**Product:** a coilover shock absorber (spring around the damper) with a remote oil reservoir, for the front of an off-road pickup.

**Who and why**
- Owners who race the truck and drive it home. Their dampers fade when hot and bottom hard.

**Must fit**
- Frame tower: 12 mm plate, 12° off square to the damper; three M10 holes on a 110 mm circle, 90°, 135° and 135° apart; 8 mm pin hole on an 86 mm circle, midway between the close pair; 60 mm centre hole.
- Lower arm: M18 bolt in a 60 mm fork, eye centre 26 mm from one side.
- Eye centre to plate, extended: 700 mm ±5.
- Round the spring: 135 mm diameter. Only the reservoir's side is open beyond that.
- Reservoir clamp: 76 mm.
- The truck's solenoid coil, which firms compression: bore 17, outside 38, length 52 mm, M15 x 1 nut, 12 N pull.
- Nitrogen filling: 0.305-32 valve.

**Targets**
- Stroke at least 110 mm.
- Tilt: 8° at the arm, 4° at the tower.
- Load: 7 kN standing, 27 kN bottoming.
- At 1 m/s, coil off: at least 2 kN in compression and 3.5 kN in rebound. Shaft speed up to 2 m/s.
- Coil on: at least 1 kN more in compression.
- Supple about standing height, firm near both ends.
- Rebound set by hand, at least 8 settings.
- Truck can be raised by 24 mm of spring adjustment.
- Spring changed without opening the oil.
- At most 17 kg dry.
- Oil from -20 to 120 °C; sand, mud and water outside.

**Business**
- 1,500 a year.
- Works cost under 900 dollars; tooling under 25,000 dollars in all.
- Made by a small machine shop for race suspension. Two fitters assemble and rebuild at a bench.

The designer's answer:

**What the truck asks of it**

Two loads matter. Standing, the unit carries 7 kN; bottoming, 27 kN goes from the arm to the tower. At 2 m/s I expect about 6.7 kN of rebound damping. On the 1,988 mm² between a 55 mm piston and a 22.2 mm shaft that is 34 bar, and with 14 bar of gas 48 bar. Compression with the coil on gives more: 40 bar over the gas is 54, before flow losses and heat. I size the oil side for 70 bar; the hot peak has still to be worked out.

**A spring in a 135 mm space**

The spring is 121.5 mm outside, of 17.5 mm chrome-silicon wire with 8.2 active coils. Its rate is Gd⁴/(8D³n), about 100 N/mm. With 16 mm of preload and 535 N from the gas, the truck stands about 49 mm into a 125 mm stroke.

At full stroke the spring gives 141 x 100 = 14 kN, and the wire sees about 880 MPa. Wire of 16 mm at the same rate and outside size would see about 1,140 MPa. Even the thick wire needs shot peening and presetting.

The spring and bumper push on a cup that sits on the eyelet's head, so their load never enters the shaft. The head is 12 mm thick above the eyelet's flats. A 23 mm slot lets the cup slide off the 22.2 mm shaft once it is lifted 8 mm, clear of the head. That frees the spring with the oil still sealed.

**Soft in the middle, firm at the ends**

Outside bypass tubes are the familiar answer, but the spring's bore is 86.5 mm and the body 76.2 mm, which leaves 5 mm a side. So the bypass goes inside: a steel tube, 55 mm bore and 60 mm outside, stands in the body's 66 mm bore, and oil runs in the 3 mm annulus.

Six return ports open beneath the piston after 27 mm of stroke. Above it, two levels of 4 mm ports under spring-steel reeds let oil out but not back. The piston has covered them all at 90 mm, so the last 35 mm is firm, but for a 1 mm air vent. A small open port eases rebound about standing height.

The piston carries a stack of eight shims on each side. A polyurethane bumper meets the bearing cap after 89 mm. The packer under it ends the stroke with 11 mm left between the shaft's jet and the body cap. At the other end a 12 mm rubber pad lands on the bearing housing.

**Oil that really reaches the fins**

The shaft displaces 388 mm² x 125 mm = 48 cm³ a stroke. A hose of 12.7 mm bore and about 450 mm length holds 57 cm³. With one hose the same oil would shuttle to and fro and never cool. I use two, with a valve in the way out and a ball check in the way back, so the oil circulates.

Only the gas drives oil back. At 2 m/s it runs at 12 m/s through a 9 mm way; 7 mm would make that 20. I estimate a loss of 7 bar from a charge of 13.8 bar, to be tested.

The reservoir has a 60 mm bore, so its floating piston moves only 17 mm in a full stroke. Oil wets just 25 to 42 mm of the 250 mm length; the other fins get their heat through the wall.

**Twelve newtons against forty bar**

Pulling a poppet straight onto a 7 mm seat, 12 N holds 3 bar, or 120 N at the shaft. That is useless, so the coil shuts a 2.5 mm pilot hole instead. 12 N over 4.9 mm² keeps 24 bar behind the poppet. Acting on 9 mm against the 7 mm seat, that holds 40 bar, and the spring adds to it: 1.5 kN or more at the shaft. Without current the valve opens at an estimated 8 bar, so a dead coil leaves the truck soft but driveable.

The valve stands 58 mm from the reservoir's axis. That leaves 1 mm between the 38 mm coil and the 76 mm reservoir.

**Settings reached by hand**

A knob on the eyelet turns an eccentric, which lifts a rod inside the hollow shaft and moves a needle in a jet. It turns 144°, with nine settings, and moves the needle 2.1 mm.

A slit collar on the body's thread sets ride height and is locked by a pinch screw. A peg between body cap and top mount stops the body from turning with the collar, with about 2° of play each way.

**Both ends must tilt**

The same spherical bearing serves the eye and the tower, which keeps one part in stock. At the eye its spacers allow 9°. At the top a stop ring allows at least 4.5° of rocking. The top plate's bolts go into steel thread inserts.

**Metal, heat and the tooling budget**

Body, cap, eyelet, mount, manifold and reservoir are 6061-T6. A steel body alone would add 314 cm³ x 5.15 g/cm³ = 1.6 kg. At 70 bar the body's thinnest pressurised wall, 3.45 mm at its nose, sees 67 MPa.

Forging dies for cap, mount, eyelet and manifold would soon use up 25,000 dollars, and 1,500 units a year would repay them slowly. So these are milled and turned from billet, which asks for cutter radii inside and straight, plugged oil ways. The money goes on a simple extrusion die for the finned reservoir and on moulds for the bumpers.

The inner tube is turned from drawn steel and honed. Over a 100 K rise the aluminium body outgrows it by about 0.3 mm, so its nose slides in an O-ring with 1 mm of room. The shaft is 42CrMo4, hardened, ground and chromed. Shims and reeds are cut from hard strip. Needle, cam, rod and valve parts are turned.

Hoses, seals, wear bands, guide bush, bearings, circlips, plugs, filling valve and screws are bought. The 22.225 mm shaft suits stock 7/8 inch seals and bush.

**Building it**

1. Put the rod and needle into the shaft, then screw on the finished eyelet.
2. Slide on packer, bumper, bearing cap, retaining ring, housing and rebound pad; then build the piston stack and set the jet 0.4 mm off the needle at the firmest click.
3. Screw the inner tube to the housing, slide the body with its collar and cap over both, fit the ring, and tighten and lock the bearing cap.
4. Build the manifold, valves and reservoir, and connect the hoses.
5. Evacuate and fill through a port on each side of the valves; plug them, fit the gas cap and charge.
6. Fit the top mount and the spring, and slide the cup in last.

**Check against the brief**

- **Fit:** met. Eye to plate is 701 mm for 700 ±5 and the spring 121.5 mm across in 135; tower, fork, clamp, coil and filling valve match.
- **Stroke:** met, 125 mm for 110.
- **Tilt:** met, 9° and 4.5° for 8° and 4°.
- **Load:** to be tested. The body's end face takes the bumper's 12 kN at about 57 MPa. I estimate 143 MPa at the root of the eyelet's head at 27 kN. The tower's bearing takes the load along its axis, where it is weaker, so its axial rating must be checked. The spring is the main doubt: 880 MPa at full stroke, and about 1,050 MPa with the collar 27 mm down. Its maker must confirm set and fatigue life.
- **Damping, coil off and on:** to be tested. I estimate 2.2 kN in compression from the piston alone and 3.9 kN in rebound. The coil should add 1.2 kN: 40 bar less 8, on 388 mm².
- **Supple middle, firm ends:** the ports are placed for it at normal height; the feel is to be tested. Missed on a raised truck: 24 mm of collar leaves it 25 mm into the stroke, where the return ports are still shut. They must go lower in the inner tube.
- **Rebound settings:** met, nine for eight.
- **Raising:** to be tested. The collar gives 27 mm, if the spring's maker accepts the stress. The body's thread ends there, so that plain body stops the collar. If the thread ran on, only the fitter's care would guard against a broken spring: every 10 mm too far would add about 60 MPa.
- **Spring change:** met. With a compressor on the spring the cup slides off, and the 86.5 mm bore passes the 58 mm head.
- **Mass:** about 15 kg dry by estimate, against 17 kg; to be weighed.
- **Heat and dirt:** to be tested. Wiper and O-rings keep dirt out of the oil, but the spherical bearings lie open and need covers. The fins' cooling must be calculated, and the FKM seals' grade confirmed for -20 °C.
- **Cost and tooling:** not costed; quotes must be set against 900 and 25,000 dollars before release. Billet parts, stock seals and the shared bearing serve them.

design.py (build123d, millimetres) builds the pieces and their assembly, and ends with product, the parts list, where each made piece names the folder of its shop programs. Its other words: bodies: what moves as one, the first standing still; joins: how the copies of a body hold; joints: a tree, each at 0 in the pose drawn; stops: copies that meet at the end of a range; followers: pushed along until they touch; springs: their two ends; order: each copy with the way it comes from, and how far; show: about six seconds of the product at work; stands: false if it is held, hung or bolted down; mounted: what a wall, door or bench holds; part_of: the larger machine; carries: the load of its use; yearly: how many are made in a year; spec: the ratings, loads, sizes and flows of such a product; turn: leaves its place by turning; aside: pushed off its place meanwhile. Part 1 of 3:

FILE: design.py
"""Coilover damper with internal bypass, rebound adjuster and a recirculating remote reservoir."""
from collections import namedtuple
from math import asin, cos, degrees, hypot, radians, sin, sqrt, tan

from build123d import *


Thread = namedtuple("Thread", "d pitch")
Drilling = namedtuple("Drilling", "d depth at along")
Circlip = namedtuple("Circlip", "size t groove_d groove_w beam lug hole")
UP, DOWN = (0, 0, 1), (0, 0, -1)
CUT = Mode.SUBTRACT
STANDING = (Align.CENTER, Align.CENTER, Align.MIN)


def polar(radius, angle, z=0):
    return Vector(radius * cos(radians(angle)), radius * sin(radians(angle)), z)


def radial(d, depth, outside, z, angles):
    return [Drilling(d, depth, polar(outside / 2, a, z), polar(-1, a)) for a in angles]


def stand_off(ball_d, hole_d):
    """How far a ball's centre is from the round edge that it lies on."""
    return sqrt(ball_d ** 2 - hole_d ** 2) / 2


# Fits, grooves and seals
SLIP, RUN, TIGHT, EDGE = 0.1, 0.05, 0.03, 0.5
GLAND_W, GLAND_DEPTH = {1.5: 2, 2: 2.65, 2.5: 3.15, 3: 4.15}, 0.8  # O-ring grooves: width by cord, depth in cords
RELIEF_W, LEAD_IN, PIN_FIT = 2.5, 0.4, 0.02  # thread reliefs, chamfers for O-rings, and holes for m6 pins
RAMP_L, RAMP_ANGLE, RAMP_EDGE, RAMP_BLEND = 3, 15, 0.3, 2  # ISO 3601-2 lead-ins for the O-rings of bearing housing and gas cap
RACE_CLIP = Circlip(40, 1.75, 42.5, 1.85, 3.9, 5.8, 2.5)  # DIN 472
GAS_CLIP, BODY_CLIP = Circlip(63, 2, 66, 2.15, 5.6, 7.3, 2.5), Circlip(67, 2.5, 70, 2.65, 6, 7.7, 3)  # DIN 472
BAND_W, BAND_T, BAND_GAP = 9.5, 1.5, 1  # wear bands
O_RINGS = {"Cap": (72, 2), "Tube": (59, 2), "Shaft": (22, 2.5), "Housing": (62, 3), "Piston": (48.5, 2), "Rod": (6, 1.5), "Cam": (10.5, 1.5),
           "Port": (12, 2), "Valve": (20.5, 2), "Stem": (17, 1.5), "Reservoir": (55, 3), "Gas cap": (58, 3), "Fill": (8, 1.5)}  # bore and cord

# Heights when fully extended, and clocking about the shaft
EYE_Z, BODY_Z, COLLAR_Z, CAP_Z = 28, 376, 622, 643
STROKE = 125  # the last 36 squeeze the bumper nearly solid
EYE_TURN, CUP_TURN, SPRING_TURN, COLLAR_TURN, CAP_TURN, MOUNT_TURN = -50, 80, 180, 207, 164, 21
MANIFOLD_AT, MANIFOLD_TURN, VALVE_TURN, LAND_TURN = (-202.5, -10, 436), -20, 10, 232
FEED_HOSE = [(-72, -45, 509), (-68, -64, 440), (-84, -58, 374), (-142, -36, 338)]  # the hoses bow away from the spring, one to each side
RETURN_HOSE = [(-64, 57, 511), (-69, 62, 430), (-95, 52, 359), (-158, 24, 323)]

# Eyelet
EYE_D, EYE_W, EYE_BLEND, EYE_LIP_D, SHANK_D = 56, 28, 15, 37, 35
FLARE_Z, FLARE_D, SHOULDER_Z, FLAT_END, FLAT_R = 103, 58, 156, 152, 4
SPIGOT_H = 8  # the head goes on into the cup's recess, where it centres and carries the cup
RACE_D, RACE_W, BALL_D, BALL_W, BALL_BORE = 39.69, 17.86, 33.3, 22.22, 22.22  # spherical bearing COM-14
EYE_BOLT_D, SHORT_REACH, LONG_REACH, EYE_SPACER_D, EYE_NECK_D = 18.1, 26, 34, 28, 25  # spacers for an M18 bolt
EYELET_H = SHOULDER_Z + SPIGOT_H

# Spring cup, bumper and spring
CUP_D, CUP_BASE_D, CUP_RIM_D, CUP_RIM_T, CUP_H = 90, 74, 113, 7, 64
CUP_BORE, PILOT_D, PILOT_H = 79, 85.5, 7  # the pilots centre the spring
CUP_FLOOR, CUP_HOLE_D = SPIGOT_H + 8, 36  # the floor above the recess
CUP_SLOT_W = 23  # the cup lifts off its spigot and slides off the shaft, to free the spring
CUP_DRAINS = radial(15, 9, CUP_D, 29, range(60, 360, 60))
BUMPER_D, BUMPER_TIP_D, BUMPER_H = 52, 38, 52  # cellular polyurethane
PACKER_D, PACKER_H = 58, 28  # under the bumper, so that it stops the shaft before the jet reaches the cap
CUP_Z = EYE_Z + SHOULDER_Z
SEAT_Z = CUP_Z + CUP_H
COIL = dict(wire=17.5, outer=121.5, active_coils=8.2, free_length=390, fitted_length=COLLAR_Z - SEAT_Z)

# Shaft and piston
SHAFT_D = 22.225
SHAFT_L, SHAFT_BORE, CHROME = 358, 6.5, 0.025
STUD, STUD_L, STUD_TAP = Thread(18, 1.5), 25, 27.5  # lower end, in the eyelet
POST, POST_Z, POST_THREAD_L = Thread(16, 1.5), 300, 25.5  # upper end, through the piston
SHAFT_NECK_D, SHAFT_NECK_Z, SHAFT_LEAD_IN = 20.5, 286, 3  # the seals go on from this end, clear of the ports
SHAFT_PORTS = radial(4, 9.5, SHAFT_D, POST_Z - 8, (0, 180))  # rebound bleed
REBOUND_D, REBOUND_H, REBOUND_GRIP = 44, 12, 0.6  # 90 Shore A pad that stops the extension
SPACER_D, SPACER_BORE, SPACER_H, SPACER_WEB, SPACER_FOOT = 34, 25, 35, 3, 5  # sets the extended length
SPACER_PORTS = radial(5, 7, SPACER_D, SPACER_H - 11, (0, 180))
WASHER_D, WASHER_T = 38, 3.5  # the shims bend over the clamp shims until this stops them
SHIM_DS, SHIM_PLIES, SHIM_T, STACK_BORE = (48, 44, 38, 19), 2, 0.3, 16.2  # 2.2 kN in bump and 3.9 kN in rebound at 1 m/s, rated to 2 m/s
PISTON_D, PISTON_H, FEED_DEPTH = 54.4, 20, 3.5
BAND_PLAY = 0.2  # under the piston's band, since the aluminium outgrows the steel tube when hot
PORT_R, PORT_COUNT, BUMP_PORT_D, REBOUND_PORT_D = 19, 6, 8, 6  # through the piston
SHAFT_Z = EYE_Z + EYELET_H - STUD_L
STACK_Z = SHAFT_Z + POST_Z + SPACER_WEB
STACK_H = WASHER_T + len(SHIM_DS) * SHIM_PLIES * SHIM_T
PISTON_Z = STACK_Z + STACK_H
NUT_Z = PISTON_Z + PISTON_H + STACK_H

# Rebound adjuster; clockwise is firmer
KNOB_Z, KNOB_D, KNOB_BASE, KNOB_H, KNOB_GAP = 124, 26, 4.5, 10, 0.3
KNOB_GRIP = [(2.8, -16, 2), (4.5, -2, 5), (11, 3, 1.5), (8, 8, 1.5), (0, 4.5, 8)]  # right half; upright flanks
KNOB_BEVEL, KNOB_BEVEL_R, KNOB_BEVEL_ARC = 1.5, 13.5, 290  # round the disc, up to the pointer
KNOB_SCREW, KNOB_TAP, KNOB_HOLE_D, KNOB_HEAD_D, KNOB_HEAD_H = Thread(2.5, 0.45), 5.5, 2.9, 5, 2.5
SWING, CLICK, DETENT_R, DIMPLE_D, DIMPLE_ANGLE = 72, 18, 10, 2.4, 118  # nine settings
PIN_D, TRACK_W, TRACK_DEPTH, STOP_DEPTH = 3, 3.4, 2.2, 6  # stop pin and its track
CAM_D, CAM_L, CAM_NECK_D, CAM_NECK_W = 13, 10, 10, 3.15  # journal, grooved for the cross pin
CAM_SEAL_Y, CAM_NECK_Y = 2.2, 6.5  # below the eyelet's face; the O-ring keeps the weather out
LOBE_D, LOBE_L, THROW, TAIL_D, TAIL_L = 10.5, 8, 1.1, 8, 5  # self-locking eccentric and second journal
TANG_D, TANG_W, TANG_H, TANG_SLOT_L = 8, 5, 4, 11.5  # the flats that the knob drives
DETENT_BALL_D, DETENT_HOLE_D, DETENT_DEPTH = 4, 4.1, 14
CROSS_PIN = Drilling(PIN_D - PIN_FIT, 27, (-18, CAM_NECK_Y - EYE_W / 2, KNOB_Z - (CAM_NECK_D + PIN_D) / 2 - 2 * SLIP), (1, 0, 0))
ROD_D, ROD_L, ROD_SEAL_Z = 6.35, 292, 4  # its O-ring sits in the foot of the shaft
NEEDLE_TAIL, NEEDLE_TAIL_L, NEEDLE_TAP = Thread(3, 0.5), 6, 7
NEEDLE_D, NEEDLE_L, NEEDLE_TIP_D, NEEDLE_TAPER_L = 4.5, 67, 1, 3.5
NEEDLE_PIN, NEEDLE_PIN_L = Drilling(1.5, 6, (-3, 0, NEEDLE_L - 8.5), (1, 0, 0)), 8  # keeps the rod in when the eyelet is off
JET, JET_L, JET_TAP, JET_BORE, JET_AF, JET_HEAD, JET_WELL = Thread(10, 1), 17.5, 13, 4, 11, 3, 23
JET_GAP = 0.4  # at the firmest click the jet is screwed onto the needle, backed off so far and locked
DIMPLE_H = DIMPLE_D / 2 / tan(radians(DIMPLE_ANGLE / 2))
DETENT_Z = KNOB_GAP + DIMPLE_H - DETENT_BALL_D / 2 / sin(radians(DIMPLE_ANGLE / 2))
DETENT_SPRING = dict(wire=0.6, outer=3.9, active_coils=10, free_length=15, fitted_length=DETENT_DEPTH + DETENT_Z - 1.48)  # 12 N
ROD_Z, NEEDLE_LIFT = EYE_Z + KNOB_Z + LOBE_D / 2, THROW * sin(radians(SWING))
JET_Z = ROD_Z + ROD_L + NEEDLE_L - NEEDLE_TAPER_L * (JET_BORE - NEEDLE_TIP_D) / (NEEDLE_D - NEEDLE_TIP_D) + NEEDLE_LIFT + JET_GAP + JET_L

# Outer body, inner tube and shaft seals
BODY, BODY_L, BODY_PLAIN_D, BODY_PLAIN_L, BODY_END_D = Thread(76.2, 25.4 / 14), 289, 76, 212, 72  # the plain part stops the collar 27 mm down
BODY_BORE, BODY_NOSE_D, BODY_NOSE_L = 66, 73, 8  # the nose seals in the cap
HOUSING_D, HOUSING_SEAT_L, BODY_RING_Z = 67, 33, 9.5
TUBE_D, TUBE_BORE, TUBE_L, TUBE_NOSE_D, TUBE_NOSE_L = 60, 55, 263.5, 59.5, 9  # its nose slides in the cap's O-ring as the body warms
TUBE, TUBE_THREAD_L, TUBE_LEAD_IN = Thread(57, 1), 9, 1.5  # screwed tight on the bearing housing
REED_ZS, REED_W, REED_T, REED_WRAP = (149, 172), 12, 0.8, 355  # bands that let oil out but not in
REED_SCREW, REED_HOLE_D, REED_TAIL = Thread(2, 0.4), 2.4, 12  # each is screwed on so many degrees from one end
REED_TAPS = [hole for z in REED_ZS for hole in radial(REED_SCREW.d, 6, TUBE_D, z, [REED_TAIL])]
REED_PORTS = [port for z in REED_ZS for port in radial(4, 6, TUBE_D, z, (145, 215))]  # compression bypass
RETURN_PORTS = radial(6, 6, TUBE_D, 104, range(30, 360, 60))  # the piston passes them 27 before full extension, which shuts the bypass
OPEN_PORTS = radial(2.5, 6, TUBE_D, 160, [180]) + radial(1, 6, TUBE_D, TUBE_L - 7, [180])  # rebound bypass at ride height, and air vent
NOSE, NOSE_L, HOUSING_TOP, HOUSING_H, HOUSING_BORE = Thread(36, 1.5), 11, 30, 46, 22.6
BUSH_D, BUSH_L, U_CUP_D, U_CUP_H = 25.4, 19.05, 28.6, 5.3  # seats for a 7/8 x 1 inch bush and 7/8 x 1-1/8 inch seals
BUSH_FIT, BUSH_RING_D, BUSH_RING_W, BUSH_RING_Z = 0.05, 26.5, 0.7, 43.8  # groove for a 1 inch spiral ring
SHAFT_SEAL_Z, U_CUP_Z, BUSH_Z, HOUSING_SEAL_Z = 12.5, 17, 24.5, 20
BEARING_CAP_D, BEARING_CAP_T = 71, 7
BEARING_CAP_BOSS_D, BEARING_CAP_FLOOR, WIPER_BORE, WIPER_Z, WIPER_H = 61, 6, 25, 1.3, 3.15
LOCK, LOCK_L, LOCK_R = Thread(6, 1), 16, 24  # set screw
SPANNER_HOLES = [Drilling(5, 6, polar(LOCK_R, a), UP) for a in range(45, 360, 90)]
BODY_RAMP_Z = BODY_RING_Z + BODY_CLIP.groove_w  # a second lead-in, on the unloaded flank of the circlip's groove
BEARING_CAP_H = BEARING_CAP_T + BODY_RING_Z - EDGE
HOUSING_Z = BODY_Z + BODY_RING_Z + BODY_CLIP.t - NOSE_L
TUBE_Z = HOUSING_Z + HOUSING_TOP

# Preload collar
COLLAR_D, COLLAR_T, SLIT_W = 113, 12, 2
COLLAR_HOLES = radial(7, 4.5, COLLAR_D, COLLAR_T / 2, range(18, 340, 36))
PINCH, PINCH_TAP, PINCH_HOLE_D, PINCH_HEAD_D = Thread(5, 0.8), 22, 5.5, 9
PINCH_SEAT = Vector(44.5, -9, COLLAR_T / 2)

# Hoses, and their ports: 9/16-18 O-ring boss
HOSE_D, HOSE_BORE, HOSE_START, FERRULE_D, FERRULE_END = 22, 12.7, 20, 25, 44.5
PORT, PORT_L, PORT_TAP, PORT_DRILLED = Thread(14.29, 25.4 / 18), 12, 14.8, 17.2
PORT_FACE_D, PORT_FACE_H, PORT_SEAL_D, PORT_SEAL_H = 21, 2, 15.6, 4.6  # the spot face suits a round-shouldered end
LINE_D, RISER_D, OIL_D = 9, 10, 7  # oil ways: wide ones where the gas alone drives the oil, and those of the valve
PLUG_L, PLUG_BITE = 7.5, 0.1  # the plugs that close the slanted ways
FILL_PORT, FILL_PORT_L, FILL_SEAL_D, FILL_SEAL_H = Thread(10, 1), 9.5, 10.8, 2  # O-ring ports for fill valve and bleed plugs

# Body cap
CAP_D, CAP_H, CAP_EDGE, CAP_PORT_X, CAP_PORT_Y = 92, 41, 1, 72, 25
LUG_R, LUG_BLEND, LUG_SLOPE, LUG_BEVEL_X, LUG_BEVEL_Z = 12.5, 10, 8, 34, 28
LUG_SCOOP, LUG_SCOOP_H, BEVEL = (32, 55), 16, 30
CAP_THREAD_L, CAP_SEAL_Z, CAP_DEPTH, TUBE_SEAL_Z, CAP_ROOF = 13, 18.3, 22, 25, 28.5
BOSS, BOSS_H = Thread(36, 1.5), 8  # carries the stop ring
PIVOT, PIVOT_L, PIVOT_TAP = Thread(12, 1.75), 27.5, 20.5  # the stud in the top mount's bearing, and its screw
GALLERY_L, GALLERY_Z, GALLERY_SLOPE, PORT_TOP, CAP_PLUG_DEPTH = 66, 23.3, 10, 26, 2.2  # from each hose to the bore
CAP_PORT_R = hypot(CAP_PORT_X, CAP_PORT_Y)
PORT_ANGLES = [side * degrees(asin(CAP_PORT_Y / CAP_PORT_R)) for side in (1, -1)]
GALLERIES = [Drilling(LINE_D, GALLERY_L, polar(CAP_PORT_R + LUG_R + 1, a, GALLERY_Z), polar(-1, a, tan(radians(GALLERY_SLOPE))))
             for a in PORT_ANGLES]
BLEED_TURN, BLEED_Z, BLEED_FACE_D, BLEED_SUNK, BLEED_TAP = -90, 32.5, 14.5, 2, 11  # the body is evacuated and filled here
BLEED_WAY, = radial(5, 22, CAP_D - 2 * BLEED_SUNK, BLEED_Z, [BLEED_TURN])
RISERS = [Drilling(RISER_D, 7.5, polar(22.5, a, CAP_ROOF), UP) for a in (*PORT_ANGLES, BLEED_TURN)]
PEG_D, PEG_L, PEG_R, PEG_SUNK = 6, 32, 41, 12  # keeps the body from turning under the top mount
PEG_SEAT = Drilling(PEG_D, PEG_SUNK, polar(PEG_R, MOUNT_TURN + 90 - CAP_TURN, CAP_H), DOWN)  # under the mount's low side

# Top mount
STOP_RING_D, STOP_RING_TOP_D = 75, 60
STOP_RING_HOLES = [Drilling(4, 5, polar(33, a, BOSS_H), DOWN) for a in range(0, 360, 60)]
MOUNT_D, MOUNT_H, MOUNT_RIM, MOUNT_NECK_D, MOUNT_STUB = 130, 37.5, 12.5, 54, 4
MOUNT_DISH = [(MOUNT_NECK_D, 6.5, 3), (108, 15, 1)]  # underside: diameter, height, blend
SLANT, FOOT_X, POCKET_W, POCKET_ROOF = 12, 3, 17, 10
FOOT_GAP, MOUNT_LIP_D = 2.5, 33
PEG_HOLE_D, PEG_HOLE_L = 9, 14  # with room for the rocking
PIVOT_SEAT_D, PIVOT_SEAT_H, PIVOT_WASHER_H = 33, 6, 7  # under and over the ball
TOWER, TOWER_R, TOWER_GAP = Thread(10, 1.5), 55, 12  # M10 bolts, standing out by the frame tower's thickness
INSERT = Thread(14, 1.5)  # the bolts screw into steel inserts
DOWEL_D, DOWEL_R, DOWEL_ANGLE = 8, 43, 198
TOWER_ANGLES = [DOWEL_ANGLE + a for a in (45, -45, 180)]
MOUNT_DRAIN = Drilling(4, 34, polar(TOWER_R - POCKET_W / 2 + 2, TOWER_ANGLES[2], 22), polar(-1, 26, tan(radians(11))))  # from above the bearing
FOOT = Pos(FOOT_X, 0, 0) * Rot(SLANT, 0, 0) * Pos(0, 0, FOOT_GAP)
BOSS_Z = CAP_Z + CAP_H + BOSS_H
MOUNT_Z, PIVOT_Z = BOSS_Z + FOOT_GAP, BOSS_Z + PIVOT_SEAT_H + BALL_W / 2

# Manifold
MANIFOLD_D, MANIFOLD_H, DECK_Z, VALVE_X, VALVE_END_D = 69, 62.5, 50, 58, 38
KEEL_H, PAD_H, PAD_X, OUTLET_X, INLET_X = 14.5, 2, 22, -21, 6
SCOOP, SCOOP_H = (26, 44), 14
NECK, NECK_THREAD_TOP, NECK_SEAL_Z, NECK_TOP = Thread(63, 1.5), 81, 87, 92  # carries the reservoir
WELL_D, WELL_FLOOR_D, WELL_Z, RISER_TOP = 50, 32, 51.5, 35
CHECK, CHECK_L, CHECK_TAP, CHECK_X, CHECK_Z = Thread(18, 1.5), 9, 11.5, -12.5, 50.5  # seat of the return check valve, screwed in from the well
CHECK_HEAD_D, CHECK_HEAD_H, CHECK_KEY, CHECK_KEY_L = 22, 4, 10, 6
CHECK_FLOOR, CHECK_BALL_D, CHECK_LIFT = 22, 12, 3.5
BALL_STOP_D, STOP_BASE_D, STOP_BASE_H, STOP_SUNK = 8, 11, 3.5, 2.5
VALVE, VALVE_THREAD_L, VALVE_TAP, VALVE_BORE, VALVE_FLOOR = Thread(27, 1.5), 8, 10.5, 24, 24  # valve cavity
SUMP_D, SUMP_Z = 8, 12  # under the valve's seat
INLET_WAY, INLET_PLUG_DEPTH = Drilling(OIL_D, 69, Vector(73, 0, 7.5), (-1, 0, tan(radians(16)))), 4.5  # from the feed hose to the sump
OUTLET_SLOPE = 52  # steep enough for the drill's chuck to go into the well
OUTLET_WAY = Drilling(OIL_D, 43, (20, 0, 59), (1, 0, -tan(radians(OUTLET_SLOPE))))  # from the valve to the well
VALVE_LOCK, VALVE_LOCK_TURN = Thread(4, 0.7), -68
VALVE_LOCK_HOLE = Drilling(VALVE_LOCK.d, 7, polar(VALVE_END_D / 2, VALVE_LOCK_TURN) + (VALVE_X, 0, DECK_Z - 7), polar(-1, VALVE_LOCK_TURN))
VALVE_LAND = DECK_Z - VALVE_TAP - 2 * VALVE.pitch
TAPER = degrees(asin((MANIFOLD_D - VALVE_END_D) / 2 / VALVE_X))
FLANK_L = VALVE_X * cos(radians(TAPER))
BALL_RISE = stand_off(CHECK_BALL_D, LINE_D)
BALL_Z, STOP_Z = CHECK_Z - CHECK_L - BALL_RISE, CHECK_FLOOR - STOP_SUNK
CHECK_SPRING = dict(wire=0.7, outer=10.4, active_coils=3.5, free_length=14, fitted_length=BALL_Z - BALL_RISE - STOP_Z - STOP_BASE_H)  # 0.4 bar

# Compression valve; the stem takes the vehicle's solenoid coil and its M15 x 1 nut.
VALVE_HEAD_D, VALVE_HEAD_H, FLUTE_D, FLUTE_H, FLUTE_R, FLUTES = 37.5, 16, 4, 9, 18, 6
STEM_D, STEM_SHOULDER, STEM_L, COIL_NUT, STEM_SEAM_Z = 17, 66, 74.5, Thread(15, 1), 52
STEM, STEM_THREAD_L, STEM_SUNK, STEM_BORE, STEM_BORE_L, STEM_SEAL_Z = Thread(16, 1), 8, 15, 12, 49, 12.5
FLUX_BREAK_D, FLUX_BREAK_L = 15.8, 6  # the stem's wall is thin round the air gap, so that the coil's flux crosses the gap
CAGE_D, CAGE_BORE, CAGE_Z, CAGE_END, VALVE_SEAL_Z = 18, 13, -18, -24, -15.5  # the cage clamps the seat
CAGE_PORTS = radial(4, 5, CAGE_D, (CAGE_Z + CAGE_END) / 2, range(0, 360, 90))
SEAT_SPIGOT_D, SEAT_SPIGOT_H, SEAT_T = 12, 3, 2.3  # holds the valve's head 0.3 off the deck
POPPET_D, POPPET_L, POPPET_BORE, POPPET_FLOOR, POPPET_TIP, ORIFICE_D = 11.5, 17.5, 9, 2.5, 2, 1.5
POLE_L, POLE_FLANGE_D, POLE_FLANGE_T = 28, 14.5, 1.5  # the stem clamps the flange
POLE_NECK_D, POLE_NECK_Z, POLE_NOSE_Z = 11, -5, -13  # the poppet slides on the nose and stops at the neck
POLE_BORE, PILOT_HOLE_D, PILOT_SEAT_Z = 5, 2.5, -4.5
POLE_VENT, = radial(2, POLE_NECK_D + 1, POLE_NECK_D, -3, [0])  # for the pilot's oil and the armature's room
ARMATURE_D, ARMATURE_L, ARMATURE_PIN_D, ARMATURE_PIN_L = 11.9, 20, 4, 50
ARMATURE_VENTS = [Drilling(2.2, ARMATURE_L + EDGE, polar(4, a), UP) for a in (0, 180)]
AIR_GAP = 0.4  # the armature is pressed along its pin down to a gauge of this thickness on the pole
POPPET_Z = VALVE_FLOOR + SEAT_T
VALVE_Z = POPPET_Z - CAGE_END
STEM_Z, STEM_FLOOR = VALVE_Z + VALVE_HEAD_H - STEM_SUNK, VALVE_HEAD_H - STEM_SUNK - POLE_FLANGE_T
ARMATURE_Z = STEM_Z + POLE_L + AIR_GAP

POPPET_LIFT, PILOT_LIFT = STEM_Z + POLE_NECK_Z - POPPET_Z - POPPET_L, STEM_Z + STEM_BORE_L - ARMATURE_Z - ARMATURE_L
POPPET_SPRING = dict(wire=0.9, outer=8.5, active_coils=3.5, free_length=13.5, fitted_length=STEM_Z + POLE_NOSE_Z - POPPET_Z - POPPET_FLOOR)

# Reservoir
LOCK_RING_H, JAM_GAP = 8, 0.5
LOCK_RING_HOLES = radial(4, 5, MANIFOLD_D, LOCK_RING_H / 2, range(-10, 350, 60))  # right through
RESERVOIR_D, RESERVOIR_L, FIN_END = 76, 250, 2.5
FIN_ROOT_D, FIN_GAP, FIN_PITCH, FIN_GROOVES = 70, 4.4, 12, 25
RESERVOIR_BORE, BORE_LEAD_IN, RESERVOIR_THREAD_L, GAS_CAP_D, GAS_CAP_H, GAS_CAP_SUNK = 60, 3, 10, 63, 16, 7
FLOAT_D, FLOAT_H, FLOAT_DISH_D, FLOAT_WEB = 59.7, 26, 48, 15
FLOAT_SEAL_Z, FLOAT_BAND_Z, OIL_HEAD = 6, 17.5, 25
FLOAT_HOLES = [Drilling(5, 5, polar(15, a, FLOAT_WEB), DOWN) for a in (0, 180)]  # a pin wrench holds it while its plug is tightened
FILL_STEM, FILL_STEM_TAP, FILL_VALVE_H = Thread(7.75, 25.4 / 32), 8.5, 12  # tyre valve 0.305-32
VALVE_CAP_D, VALVE_CAP_AF, VALVE_CAP_H, VALVE_CAP_Z = 14.5, 13, 14, 5
GAS_RAMP_Z = RESERVOIR_L - GAS_CAP_SUNK + GAS_CLIP.t - GAS_CLIP.groove_w  # a second lead-in, on the unloaded flank of the circlip's groove
RESERVOIR_Z = MANIFOLD_H + JAM_GAP + LOCK_RING_H
GAS_CAP_TOP = RESERVOIR_Z + RESERVOIR_L - GAS_CAP_SUNK
FLOAT_Z = NECK_TOP + OIL_HEAD


def outline(corners, plane=Plane.XY):
    """A polygon; a corner's third number is its radius, or its chamfer if negative."""
    with BuildSketch(plane) as sketch:
        Polygon(*[c[:2] for c in corners], align=None)
        for x, y, size in (c for c in corners if len(c) == 3):
            (fillet if size > 0 else chamfer)(sketch.vertices().sort_by_distance((x, y, 0))[0], abs(size))
    return sketch.sketch


def turned(*corners, mode=Mode.ADD):
    """Revolves an outline of (diameter, height) corners about Z."""
    revolve(outline([(d / 2, *rest) for d, *rest in corners], Plane.XZ), Axis.Z, mode=mode)


def ring(d1, d2, z, height, mode=Mode.ADD):
    turned((d1, z), (d2, z), (d2, z + height), (d1, z + height), mode=mode)


def hexagon(across, z, height, mode=Mode.ADD):
    with BuildSketch(Plane.XY.offset(z)) as flats:
        RegularPolygon(across / 2, 6, major_radius=False)
    extrude(flats.sketch, height, mode=mode)


def gland(sealed_d, cord, z, inside=False):
    """An O-ring groove centred at z, in a plug or, inside, in a bore."""
    ring(sealed_d, sealed_d + (2 if inside else -2) * GLAND_DEPTH * cord, z - GLAND_W[cord] / 2, GLAND_W[cord], CUT)


def seal_ramp(bore, z, way):
    """A lead-in with rounded edges, from a face at z into the bore above (1) or below (-1)."""
    mouth, end = bore + 2 * RAMP_L * tan(radians(RAMP_ANGLE)), z + way * RAMP_L
    turned((0, z - way), (mouth + 1, z - way), (mouth + 1, z), (mouth, z, RAMP_EDGE), (bore, end, RAMP_BLEND), (bore, end + way), (0, end + way), mode=CUT)


def relief(thread, z, width=RELIEF_W):
    ring(thread.d, thread.d - 1.5 * thread.pitch, z, width, CUT)


def drilled(*holes, point=118):
    for d, depth, at, along in holes:
        tip = depth + d / 2 / tan(radians(point / 2))
        axis = Plane(at, z_dir=along)
        half = outline([(0, 0), (d / 2, 0), (d / 2, depth), (0, tip)], Plane(at, axis.x_dir, -axis.y_dir))
        revolve(half, Axis(at, along), mode=CUT)


def bored(*holes):
    drilled(*holes, point=180)


def core(thread):
    return round(thread.d - thread.pitch, 1 if thread.d > 3 else 2)


def tapped(thread, depth, at, along, point=118):
    bored((thread.d, depth, at, along))
    drilled((core(thread), depth + 2 * thread.pitch, at, along), point=point)


def scoop(start, end, height):
    """A V-shaped flute with conical ends; its root runs from start to end."""
    start, end, half = Vector(start), Vector(end), abs(height) * tan(radians(BEVEL))
    across = Plane(start, Vector(UP).cross(end - start), end - start)
    extrude(outline([(0, 0), (half, height), (-half, height)], across), (end - start).length, dir=across.z_dir, mode=CUT)
    for tip in (start, end):
        revolve(outline([(0, 0), (half, height), (0, height)], Plane(tip, across.x_dir, across.z_dir)), Axis(tip, UP), mode=CUT)


def seal_seat(d, depth, at, along):
    bored((d, depth, at, along))
    drilled((d + 2 * LEAD_IN, 1, Vector(at) - along, along), point=90)


def hose_port(x, y, riser_d, top):
    bored((PORT_FACE_D, PORT_FACE_H, (x, y, 0), UP), (PORT.d, PORT_TAP, (x, y, 0), UP))
    seal_seat(PORT_SEAL_D, PORT_SEAL_H - PORT_FACE_H, (x, y, PORT_FACE_H), UP)
    drilled((core(PORT), PORT_DRILLED, (x, y, 0), UP), (riser_d, top, (x, y, 0), UP))


def race_seat(lip_d, centre, at, along):
    """Holds a spherical bearing between a lip and a circlip, with its centre so deep."""
    groove = Vector(at) + Vector(along) * (centre - RACE_W / 2 - RACE_CLIP.groove_w)
    bored((lip_d, 3 * centre, at, along), (RACE_D - TIGHT, centre + RACE_W / 2, at, along), (RACE_CLIP.groove_d, RACE_CLIP.groove_w, groove, along))


def flank(side, along, z):
    """A point on one of the manifold's two flat sides."""
    return polar(MANIFOLD_D / 2, side * (90 - TAPER), z) + polar(along, -side * TAPER)


def make_eyelet_blank():
    head = (FLARE_D - SLIP) / 2
    with BuildPart() as blank:
        with BuildSketch(Plane.XZ) as half:
            with BuildLine():
                throat = (SHANK_D / 2, sqrt(EYE_D ** 2 - SHANK_D ** 2) / 2)
                ThreePointArc((0, -EYE_D / 2), (EYE_D / 2, 0), throat)
                shank = Line(throat, (SHANK_D / 2, FLARE_Z))
                flare = TangentArc(shank @ 1, (head, SHOULDER_Z - 1), tangent=(0, 1))
                Polyline(flare @ 1, (head, EYELET_H), (0, EYELET_H), (0, -EYE_D / 2))
            make_face()
            fillet(half.vertices().sort_by_distance((*throat, 0))[0], EYE_BLEND)
            chamfer(half.vertices().sort_by_distance((head, EYELET_H, 0))[0], 1)
        revolve(axis=Axis.Z)
    return blank.part


def make_eyelet():
    face, inward = -EYE_W / 2, (0, 1, 0)
    with BuildPart() as eyelet:
        add(make_eyelet_blank())
        for y in (face, -face):
            extrude(outline([(y, -EYE_D), (y, FLAT_END, FLAT_R), (3 * y, FLAT_END), (3 * y, -EYE_D)], Plane.YZ), EYE_D, both=True, mode=CUT)
        race_seat(EYE_LIP_D, EYE_W / 2, (0, face, 0), inward)
        tapped(STUD, STUD_TAP, (0, 0, EYELET_H), DOWN, point=180)
        drilled((SHAFT_BORE, EYELET_H - KNOB_Z, (0, 0, EYELET_H), DOWN), CROSS_PIN)
        seal_seat(CAM_D, CAM_L + LOBE_L + EDGE, (0, face, KNOB_Z), inward)
        bored((TAIL_D, CAM_L + LOBE_L + TAIL_L + 1, (0, face, KNOB_Z), inward),
              (DETENT_HOLE_D, DETENT_DEPTH, (DETENT_R, face, KNOB_Z), inward), (PIN_D, STOP_DEPTH, (-DETENT_R, face, KNOB_Z), inward))
    return eyelet.part


def make_eye_spacer(reach, fit=TIGHT):
    length, spigot = reach - BALL_W / 2, BALL_W / 2 - EDGE
    with BuildPart() as spacer:
        turned((EYE_BOLT_D, -spigot), (BALL_BORE + fit, -spigot, -EDGE), (BALL_BORE + fit, 0), (EYE_NECK_D, 0), (EYE_NECK_D, 1),
               (EYE_SPACER_D, 4), (EYE_SPACER_D, length, -EDGE), (EYE_BOLT_D, length, -EDGE))
    return spacer.part


def make_spring_cup():
    under = CUP_H - CUP_RIM_T
    with BuildPart() as cup:
        turned((FLARE_D, 0, -EDGE), (CUP_BASE_D, 0, 6), (CUP_D, 16, 25), (CUP_D, under - 11, 16), (CUP_D + 14, under, 3),
               (CUP_RIM_D, under, -1), (CUP_RIM_D, CUP_H, -EDGE), (PILOT_D, CUP_H), (PILOT_D, CUP_H + PILOT_H, -1),
               (CUP_BORE, CUP_H + PILOT_H, -EDGE), (CUP_BORE, CUP_FLOOR, 5), (CUP_HOLE_D, CUP_FLOOR), (CUP_HOLE_D, SPIGOT_H), (FLARE_D, SPIGOT_H, 0.8))
        drilled(*CUP_DRAINS)
        Box(CUP_RIM_D, CUP_SLOT_W, CUP_H + PILOT_H, align=(Align.MIN, Align.CENTER, Align.MIN), mode=CUT)
    return cup.part


def make_bumper():
    with BuildPart() as bumper:
        turned((SHAFT_D - 0.8, 0), (BUMPER_D, 0), (BUMPER_D - 6, BUMPER_H - 20, 20), (BUMPER_TIP_D, BUMPER_H, 3), (SHAFT_D + 0.8, BUMPER_H))
    return bumper.part


def make_packer():
    with BuildPart() as packer:
        turned((SHAFT_D + EDGE, 0), (PACKER_D, 0), (PACKER_D, PACKER_H, 2), (SHAFT_D + EDGE, PACKER_H))
    return packer.part


def make_spring(wire, outer, fitted_length, **_):
    with BuildPart() as spring:
        ring(outer, outer - 2 * wire, 0, fitted_length)
    return spring.part


def make_shaft():
    threaded = SHAFT_L - POST_THREAD_L
    with BuildPart() as shaft:
        turned((SHAFT_BORE, 0), (STUD.d, 0, -1.2), (STUD.d, STUD_L), (SHAFT_D, STUD_L), (SHAFT_D, SHAFT_NECK_Z - SHAFT_LEAD_IN), (SHAFT_NECK_D, SHAFT_NECK_Z),
               (SHAFT_NECK_D, POST_Z), (POST.d - RUN, POST_Z, 0.5), (POST.d - RUN, threaded - 1), (POST.d, threaded), (POST.d, SHAFT_L, -1.2), (SHAFT_BORE, SHAFT_L))
        relief(STUD, STUD_L - RELIEF_W)
        gland(ROD_D, 1.5, ROD_SEAL_Z, inside=True)
        bored((JET.d, JET_TAP, (0, 0, SHAFT_L), DOWN), (core(JET), JET_WELL, (0, 0, SHAFT_L), DOWN))
        drilled(*SHAFT_PORTS)
    return shaft.part


def make_rebound_bumper():
    bore = SHAFT_D - REBOUND_GRIP
    with BuildPart() as bumper:
        turned((bore + 0.3, 0, -2), (REBOUND_D - 0.5, 0, 1), (REBOUND_D, REBOUND_H / 2),
               (REBOUND_D - 0.5, REBOUND_H, 1), (bore + 0.3, REBOUND_H, -2), (bore, REBOUND_H / 2))
    return bumper.part


def make_shaft_spacer():
    with BuildPart() as spacer:
        turned((SPACER_BORE, 0, -EDGE), (REBOUND_D, 0, -EDGE), (REBOUND_D, SPACER_FOOT, -EDGE), (SPACER_D, SPACER_FOOT, 2), (SPACER_D, SPACER_H, -EDGE),
               (STACK_BORE, SPACER_H), (STACK_BORE, SPACER_H - SPACER_WEB, -0.4), (SPACER_BORE, SPACER_H - SPACER_WEB))
        drilled(*SPACER_PORTS)
    return spacer.part


def make_backing_washer():
    with BuildPart() as washer:
        ring(WASHER_D, STACK_BORE, 0, WASHER_T)
    return washer.part


def make_shim(d):
    with BuildPart() as shim:
        ring(d, STACK_BORE, 0, SHIM_T)
    return shim.part


def make_piston():
    with BuildPart() as piston:
        turned((POST.d, 0), (PISTON_D, 0, -EDGE), (PISTON_D, PISTON_H, -EDGE), (POST.d, PISTON_H))
        ring(TUBE_BORE, TUBE_BORE - 2 * BAND_T - BAND_PLAY, (PISTON_H - BAND_W) / 2 - SLIP, BAND_W + 2 * SLIP, CUT)
        gland(TUBE_BORE - 2 * BAND_T, 2, PISTON_H / 2)
        # Each port is fed through a slot under one shim stack and shut by the other stack.
        for d, start, z in ((BUMP_PORT_D, 0, PISTON_H - FEED_DEPTH), (REBOUND_PORT_D, 180 / PORT_COUNT, 0)):
            with PolarLocations(PORT_R, PORT_COUNT, start):
                Hole(d / 2)
            with BuildSketch(Plane.XY.offset(z)):
                with PolarLocations(PISTON_D / 2, PORT_COUNT, start):
                    SlotCenterToCenter(PISTON_D - 2 * PORT_R, d)
            extrude(amount=FEED_DEPTH, mode=CUT)
    return piston.part


def make_jet():
    with BuildPart() as jet:
        hexagon(JET_AF, 0, JET_HEAD)
        turned((0, -JET_L), (JET.d, -JET_L, -0.8), (JET.d, 0), (0, 0))
        relief(JET, -1.5, 1.5)
        Hole(JET_BORE / 2)
    return jet.part


def make_needle():
    with BuildPart() as needle:
        turned((0, -NEEDLE_TAIL_L), (NEEDLE_TAIL.d, -NEEDLE_TAIL_L, -0.4), (NEEDLE_TAIL.d, 0), (NEEDLE_D, 0),
               (NEEDLE_D, NEEDLE_L - NEEDLE_TAPER_L), (NEEDLE_TIP_D, NEEDLE_L), (0, NEEDLE_L))
        relief(NEEDLE_TAIL, -1.5, 1.5)
        drilled(NEEDLE_PIN)
    return needle.part


def make_push_rod():
    with BuildPart() as rod:
        turned((0, 0), (ROD_D, 0, -EDGE), (ROD_D, ROD_L, -EDGE), (0, ROD_L))
        tapped(NEEDLE_TAIL, NEEDLE_TAP, (0, 0, ROD_L), DOWN)
    return rod.part


def make_cam_blank():
    top, end = KNOB_GAP + TANG_H - 0.2, -CAM_L - LOBE_L - TAIL_L
    with BuildPart() as blank:
        turned((0, end), (CAM_D - RUN, end), (CAM_D - RUN, KNOB_GAP), (TANG_D, KNOB_GAP), (TANG_D, top, -0.3), (0, top))
        ring(CAM_D, CAM_NECK_D, -CAM_NECK_Y - CAM_NECK_W / 2, CAM_NECK_W, CUT)
        gland(CAM_D, 1.5, -CAM_SEAL_Y)
        tapped(KNOB_SCREW, KNOB_TAP, (0, 0, top), DOWN)
    return blank.part


def make_cam():
    with BuildPart() as cam:
        add(make_cam_blank())
        split(bisect_by=Plane.XY.offset(-CAM_L))
        with Locations((-THROW, 0, -CAM_L - LOBE_L)):
            Cylinder(LOBE_D / 2, LOBE_L, align=STANDING)
        ring(TAIL_D - RUN, 0, -CAM_L - LOBE_L, -TAIL_L)
        with Locations(*[(side * (TANG_W - RUN / 2), 0, KNOB_GAP) for side in (1, -1)]):
            Box(TANG_W, CAM_D, TANG_H, align=STANDING, mode=CUT)
    return cam.part


def knob_grip():
    return outline(KNOB_GRIP + [(-x, y, r) for x, y, r in KNOB_GRIP[-2::-1]])


def knob_base():
    with BuildSketch() as base:
        Circle(KNOB_D / 2)
        add(knob_grip())
        fillet(base.vertices().sort_by_distance((0, 0, 0))[:2], 2)
    return base.sketch


def make_knob():
    with BuildPart() as knob:
        extrude(knob_base(), KNOB_BASE)
        extrude(knob_grip(), KNOB_H)
        chamfer(knob.edges().group_by(Axis.Z)[-1], 1)
        first, _, last = bevel_points()
        across = Plane(first, (first.X, first.Y, 0), (first.Y, -first.X, 0))
        revolve(outline([(0, 0), (KNOB_BEVEL, KNOB_BEVEL), (-KNOB_BEVEL, KNOB_BEVEL)], across), Axis.Z, KNOB_BEVEL_ARC, mode=CUT)
        with Locations(first, last):
            Cone(0, KNOB_BEVEL, KNOB_BEVEL, align=STANDING, mode=CUT)
        bored((KNOB_HOLE_D, KNOB_H, (0, 0, KNOB_H), DOWN), (KNOB_HEAD_D, KNOB_HEAD_H, (0, 0, KNOB_H), DOWN))
        with BuildSketch():
            SlotOverall(TANG_SLOT_L, TANG_W, rotation=90)
        extrude(amount=TANG_H, mode=CUT)
        with BuildSketch():
            SlotArc(Edge.make_three_point_arc(*track_points()), TRACK_W)
        extrude(amount=TRACK_DEPTH, mode=CUT)
        with Locations(*dimple_points()):
            Cone(DIMPLE_D / 2, 0, DIMPLE_H, align=STANDING, mode=CUT)
    return knob.part


def bevel_points():
    return [polar(KNOB_BEVEL_R, 90 + side * KNOB_BEVEL_ARC / 2, KNOB_BASE - KNOB_BEVEL) for side in (-1, 0, 1)]


def track_points():
    """The arc in which the stop pin runs; its ends meet the pin at full swing."""
    reach = SWING - degrees((TRACK_W - PIN_D) / 2 / DETENT_R)
    return [polar(DETENT_R, 180 + a) for a in (-reach, 0, reach)]


def dimple_points():
    return [polar(DETENT_R, a) for a in range(-SWING, SWING + 1, CLICK)]


def make_outer_body():
    nose = BODY_L - BODY_NOSE_L
    with BuildPart() as body:
        turned((HOUSING_D, 0), (BODY_END_D, 0), (BODY_PLAIN_D, 9), (BODY_PLAIN_D, BODY_PLAIN_L - 0.6), (BODY.d, BODY_PLAIN_L),
               (BODY.d, nose - 1.5), (BODY_NOSE_D - SLIP, nose), (BODY_NOSE_D - SLIP, BODY_L, -0.8), (BODY_BORE, BODY_L),
               (BODY_BORE, HOUSING_SEAT_L + 1), (HOUSING_D, HOUSING_SEAT_L))
        ring(HOUSING_D, BODY_CLIP.groove_d, BODY_RING_Z, BODY_CLIP.groove_w, CUT)
        for z in (0, BODY_RAMP_Z):
            seal_ramp(HOUSING_D, z, 1)
    return body.part

def make_inner_tube():
    land, nose = TUBE_THREAD_L + 2, TUBE_L - TUBE_NOSE_L
    with BuildPart() as tube:
        turned((TUBE.d, 0), (TUBE_D, 0, -0.3), (TUBE_D, nose - EDGE), (TUBE_NOSE_D, nose), (TUBE_NOSE_D, TUBE_L - 1), (TUBE_NOSE_D - 1.2, TUBE_L),
               (TUBE_BORE, TUBE_L), (TUBE_BORE, land + TUBE_LEAD_IN), (core(TUBE), land), (TUBE.d, land))
        ring(TUBE.d + 0.2, 0, TUBE_THREAD_L, land - TUBE_THREAD_L, CUT)
        drilled(*RETURN_PORTS, *OPEN_PORTS, *REED_PORTS, *REED_TAPS)
    return tube.part

def make_reed():
    with BuildPart() as reed:
        with BuildSketch(Plane.XZ):
            with Locations(((TUBE_D + REED_T) / 2, 0)):
                Rectangle(REED_T, REED_W)
        revolve(axis=Axis.Z, revolution_arc=REED_WRAP)
        bored((REED_HOLE_D, TUBE_D, (0, 0, 0), polar(1, REED_TAIL)))
    return reed.part


def make_bearing_housing():
    threaded = HOUSING_TOP + TUBE_THREAD_L
    with BuildPart() as housing:
        turned((HOUSING_BORE, 0, -EDGE), (NOSE.d, 0, -1.2), (NOSE.d, NOSE_L), (HOUSING_D - SLIP, NOSE_L, -0.3), (HOUSING_D - SLIP, HOUSING_TOP, -1),
               (TUBE.d, HOUSING_TOP), (TUBE.d, threaded), (TUBE_BORE - SLIP, threaded + 1), (TUBE_BORE - SLIP, HOUSING_H, -1), (BUSH_D, HOUSING_H, -EDGE),
               (BUSH_D, BUSH_Z), (HOUSING_BORE, BUSH_Z))
        ring(BUSH_D, BUSH_RING_D, BUSH_RING_Z, BUSH_RING_W, CUT)
        relief(NOSE, NOSE_L - RELIEF_W)
        relief(TUBE, HOUSING_TOP, 2)
        gland(HOUSING_D, 3, HOUSING_SEAL_Z)
        gland(SHAFT_D, 2.5, SHAFT_SEAL_Z, inside=True)
        ring(SHAFT_D, U_CUP_D, U_CUP_Z, U_CUP_H, CUT)
    return housing.part


def make_bearing_cap():
    with BuildPart() as cap:
        turned((WIPER_BORE, 0), (BEARING_CAP_D, 0, -0.8), (BEARING_CAP_D, BEARING_CAP_T), (BEARING_CAP_BOSS_D, BEARING_CAP_T),
               (BEARING_CAP_BOSS_D, BEARING_CAP_H, -EDGE), (NOSE.d, BEARING_CAP_H), (NOSE.d, BEARING_CAP_FLOOR), (WIPER_BORE, BEARING_CAP_FLOOR))
        ring(NOSE.d, NOSE.d + 0.4, BEARING_CAP_FLOOR, RELIEF_W, CUT)
        ring(SHAFT_D, U_CUP_D, WIPER_Z, WIPER_H, CUT)
        drilled(*SPANNER_HOLES, (LOCK.d, BEARING_CAP_H, (LOCK_R, 0, 0), UP))
    return cap.part


def make_preload_collar():
    with BuildPart() as collar:
        turned((BODY.d, -PILOT_H), (PILOT_D, -PILOT_H, -1), (PILOT_D, 0), (COLLAR_D, 0, -EDGE), (COLLAR_D, COLLAR_T, -1), (BODY.d, COLLAR_T))
        with Locations((COLLAR_D / 2, 0, 0)):
            Box(COLLAR_D / 2, SLIT_W, 3 * COLLAR_T, mode=CUT)
        drilled(*COLLAR_HOLES)
        bored((PINCH_HEAD_D, COLLAR_D / 2, PINCH_SEAT, (0, -1, 0)), (PINCH_HOLE_D, -PINCH_SEAT.Y, PINCH_SEAT, (0, 1, 0)))
        tapped(PINCH, PINCH_TAP, PINCH_SEAT, (0, 1, 0))
    return collar.part


def cap_plan():
    with BuildSketch() as plan:
        RectangleRounded(CAP_PORT_X + LUG_R, 2 * (CAP_PORT_Y + LUG_R), LUG_R, align=(Align.MIN, Align.CENTER))
        Circle(CAP_D / 2)
        fillet(plan.vertices().filter_by_position(Axis.X, 0, CAP_D / 2), LUG_BLEND)
    return plan.sketch


def make_body_cap():
    side, top, rise = CAP_PORT_Y + LUG_R, CAP_H + BOSS_H, CAP_H - LUG_BEVEL_Z
    with BuildPart() as cap:
        extrude(cap_plan(), CAP_H)
        chamfer(cap.edges().group_by(Axis.Z)[0], CAP_EDGE)
        # The lug's top edge is bevelled, and its flanks are scooped from below.
        scoop((CAP_PORT_X + LUG_R, -CAP_PORT_Y, LUG_BEVEL_Z), (CAP_PORT_X + LUG_R, CAP_PORT_Y, LUG_BEVEL_Z), rise)
        for s in (1, -1):
            corner = Plane((CAP_PORT_X, s * CAP_PORT_Y, LUG_BEVEL_Z), (1, 0, 0), (0, -1, 0))
            revolve(outline([(LUG_R, 0), (LUG_R + 1, rise), (LUG_R - rise * tan(radians(BEVEL)), rise)], corner), Axis(corner.origin, (0, 0, s)), 90, mode=CUT)
            scoop((LUG_BEVEL_X, s * side, LUG_BEVEL_Z), (CAP_PORT_X, s * side, LUG_BEVEL_Z), rise)
            scoop(*[(x, s * side, LUG_SCOOP_H) for x in LUG_SCOOP], -LUG_SCOOP_H)
            hose_port(CAP_PORT_X, s * CAP_PORT_Y, LINE_D, PORT_TOP)
        split(bisect_by=Plane((CAP_D / 2, 0, CAP_H), z_dir=(tan(radians(LUG_SLOPE)), 0, 1)), keep=Keep.BOTTOM)
        turned((0, CAP_H), (BOSS.d, CAP_H), (BOSS.d, top, -1.2), (BALL_BORE - RUN, top, 0.8), (BALL_BORE - RUN, top + PIVOT_L, -EDGE), (0, top + PIVOT_L))
        tapped(PIVOT, PIVOT_TAP, (0, 0, top + PIVOT_L), DOWN)
        turned((0, 0), (BODY.d, 0), (BODY.d, CAP_THREAD_L), (BODY_NOSE_D, CAP_THREAD_L), (BODY_NOSE_D, CAP_DEPTH),
               (TUBE_NOSE_D + 2 * SLIP, CAP_DEPTH, -0.8), (TUBE_NOSE_D + 2 * SLIP, CAP_ROOF), (0, CAP_ROOF), mode=CUT)
        ring(BODY.d + 0.4, 0, CAP_THREAD_L, RELIEF_W, CUT)
        gland(BODY_NOSE_D - SLIP, 2, CAP_SEAL_Z, inside=True)
        gland(TUBE_NOSE_D, 2, TUBE_SEAL_Z, inside=True)
        _, _, mouth, inward = BLEED_WAY
        bored((BLEED_FACE_D, BLEED_SUNK, mouth, -inward))
        seal_seat(FILL_SEAL_D, FILL_SEAL_H, mouth, inward)
        tapped(FILL_PORT, BLEED_TAP, mouth, inward, point=180)
        drilled(*GALLERIES, *RISERS, BLEED_WAY, PEG_SEAT)
    return cap.part


def make_stop_ring():
    with BuildPart() as stop:
        turned((BOSS.d, 0, -2), (STOP_RING_D, 0), (STOP_RING_D, 2), (STOP_RING_TOP_D, BOSS_H), (BOSS.d, BOSS_H))
        bored(*STOP_RING_HOLES)
    return stop.part


def make_pivot_seat():
    with BuildPart() as seat:
        turned((BALL_BORE + RUN, 0, -1), (PIVOT_SEAT_D, 0), (PIVOT_SEAT_D, 3), (EYE_NECK_D, PIVOT_SEAT_H), (BALL_BORE + RUN, PIVOT_SEAT_H))
    return seat.part


def make_pivot_washer():
    with BuildPart() as washer:
        turned((PIVOT.d + 0.3, 0), (EYE_NECK_D, 0), (EYE_NECK_D, PIVOT_WASHER_H, -1), (PIVOT.d + 0.3, PIVOT_WASHER_H, -0.7))
    return washer.part


def make_mount_blank():
    with BuildPart() as blank:
        turned((0, -MOUNT_STUB), (MOUNT_NECK_D, -MOUNT_STUB), *MOUNT_DISH, (MOUNT_D, MOUNT_H - MOUNT_RIM), (MOUNT_D, MOUNT_H, -0.8), (0, MOUNT_H))
    return blank.part


def make_top_mount():
    foot = Plane(FOOT)
    with BuildPart() as mount:
        add(make_mount_blank())
        split(bisect_by=foot)
        race_seat(MOUNT_LIP_D, PIVOT_Z - MOUNT_Z, foot.origin, foot.z_dir)
        with BuildSketch():
            with Locations(*[Location(polar(MOUNT_D / 2, a), a) for a in TOWER_ANGLES]):
                SlotCenterToCenter(MOUNT_D - 2 * TOWER_R, POCKET_W)
        extrude(amount=MOUNT_H - POCKET_ROOF, mode=CUT)
        with Locations(*[polar(TOWER_R, a) for a in TOWER_ANGLES]):
            Hole(INSERT.d / 2)
        with Locations(polar(DOWEL_R, DOWEL_ANGLE)):
            Hole(DOWEL_D / 2)
        bored((PEG_HOLE_D, PEG_HOLE_L, foot.from_local_coords((0, PEG_R)), foot.z_dir))
        drilled(MOUNT_DRAIN)
    return mount.part


def manifold_plan():
    with BuildSketch() as plan:
        with BuildLine():
            near, far = Line(flank(-1, 0, 0), flank(-1, FLANK_L, 0)), Line(flank(1, FLANK_L, 0), flank(1, 0, 0))
            ThreePointArc(near @ 1, (VALVE_X + VALVE_END_D / 2, 0), far @ 0)
            ThreePointArc(far @ 1, (-MANIFOLD_D / 2, 0), near @ 0)
        make_face()
    return plan.sketch


def make_manifold():
    deck, check, reach = (VALVE_X, 0, DECK_Z), (CHECK_X, 0, CHECK_Z), VALVE_END_D / 2
    with BuildPart() as manifold:
        extrude(manifold_plan(), DECK_Z, dir=UP)
        turned((0, DECK_Z), (MANIFOLD_D, DECK_Z), (MANIFOLD_D, MANIFOLD_H), (NECK.d, MANIFOLD_H), (NECK.d, NECK_THREAD_TOP),
               (RESERVOIR_BORE - SLIP, NECK_THREAD_TOP + 1.5), (RESERVOIR_BORE - SLIP, NECK_TOP, -0.8), (0, NECK_TOP))
        # The keel: a 45 degree chamfer along both sides and round the valve end, and a step behind the hose pad.
        for s in (1, -1):
            split(bisect_by=Plane(flank(s, 0, KEEL_H), z_dir=polar(-1, s * (90 - TAPER), 1)))
            scoop(*[flank(s, along, DECK_Z - SCOOP_H) for along in SCOOP], SCOOP_H)
        end = Plane((VALVE_X, 0, 0), polar(1, TAPER - 90), polar(1, TAPER - 180))
        revolve(outline([(reach - KEEL_H, 0), (reach + 1, 0), (reach + 1, KEEL_H + 1)], end), Axis(deck, UP), 180 - 2 * TAPER, mode=CUT)
        extrude(outline([(PAD_X, 0), (2 * VALVE_X, 0), (2 * VALVE_X, PAD_H), (PAD_X + PAD_H, PAD_H)], Plane.XZ), MANIFOLD_D, both=True, mode=CUT)
        relief(NECK, MANIFOLD_H, 2)
        gland(RESERVOIR_BORE, 3, NECK_SEAL_Z)
        turned((0, WELL_Z), (WELL_FLOOR_D, WELL_Z), (WELL_D, WELL_Z + (WELL_D - WELL_FLOOR_D) / 2), (WELL_D, NECK_TOP), (0, NECK_TOP), mode=CUT)
        for x in (INLET_X, OUTLET_X):
            hose_port(x, 0, RISER_D, RISER_TOP)
        bored((CHECK_HEAD_D + 1, NECK_TOP, check, UP), (CHECK.d, CHECK_TAP, check, DOWN), (core(CHECK), CHECK_Z - CHECK_FLOOR, check, DOWN),
              (STOP_BASE_D + SLIP, CHECK_Z - STOP_Z, check, DOWN))
        tapped(VALVE, VALVE_TAP, deck, DOWN, point=180)
        bored((VALVE_BORE, DECK_Z - VALVE_FLOOR, deck, DOWN), (SEAT_SPIGOT_D, DECK_Z - VALVE_FLOOR + SEAT_SPIGOT_H + EDGE, deck, DOWN))
        with Locations((VALVE_X, 0, VALVE_LAND - EDGE)):
            Cone(VALVE_BORE / 2, VALVE_BORE / 2 + EDGE, EDGE, align=STANDING, mode=CUT)
        drilled((SUMP_D, DECK_Z - SUMP_Z, deck, DOWN), INLET_WAY, OUTLET_WAY, VALVE_LOCK_HOLE)
    return manifold.part


def make_check_seat():
    with BuildPart() as seat:
        turned((LINE_D, -CHECK_L), (CHECK.d, -CHECK_L, -1.2), (CHECK.d, 0), (CHECK_HEAD_D, 0), (CHECK_HEAD_D, CHECK_HEAD_H, -EDGE), (LINE_D, CHECK_HEAD_H))
        relief(CHECK, -2, 2)
        drilled((CHECK_KEY + 2 * SLIP, CHECK_KEY_L + 1, (0, 0, CHECK_HEAD_H), DOWN))
        hexagon(CHECK_KEY + SLIP, CHECK_HEAD_H, -CHECK_KEY_L, CUT)
    return seat.part


def make_ball_stop():
    top = BALL_Z - CHECK_BALL_D / 2 - CHECK_LIFT - STOP_Z
    with BuildPart() as stop:
        turned((0, 0), (STOP_BASE_D, 0), (STOP_BASE_D, STOP_BASE_H), (BALL_STOP_D, STOP_BASE_H), (BALL_STOP_D, top, -EDGE), (0, top))
    return stop.part
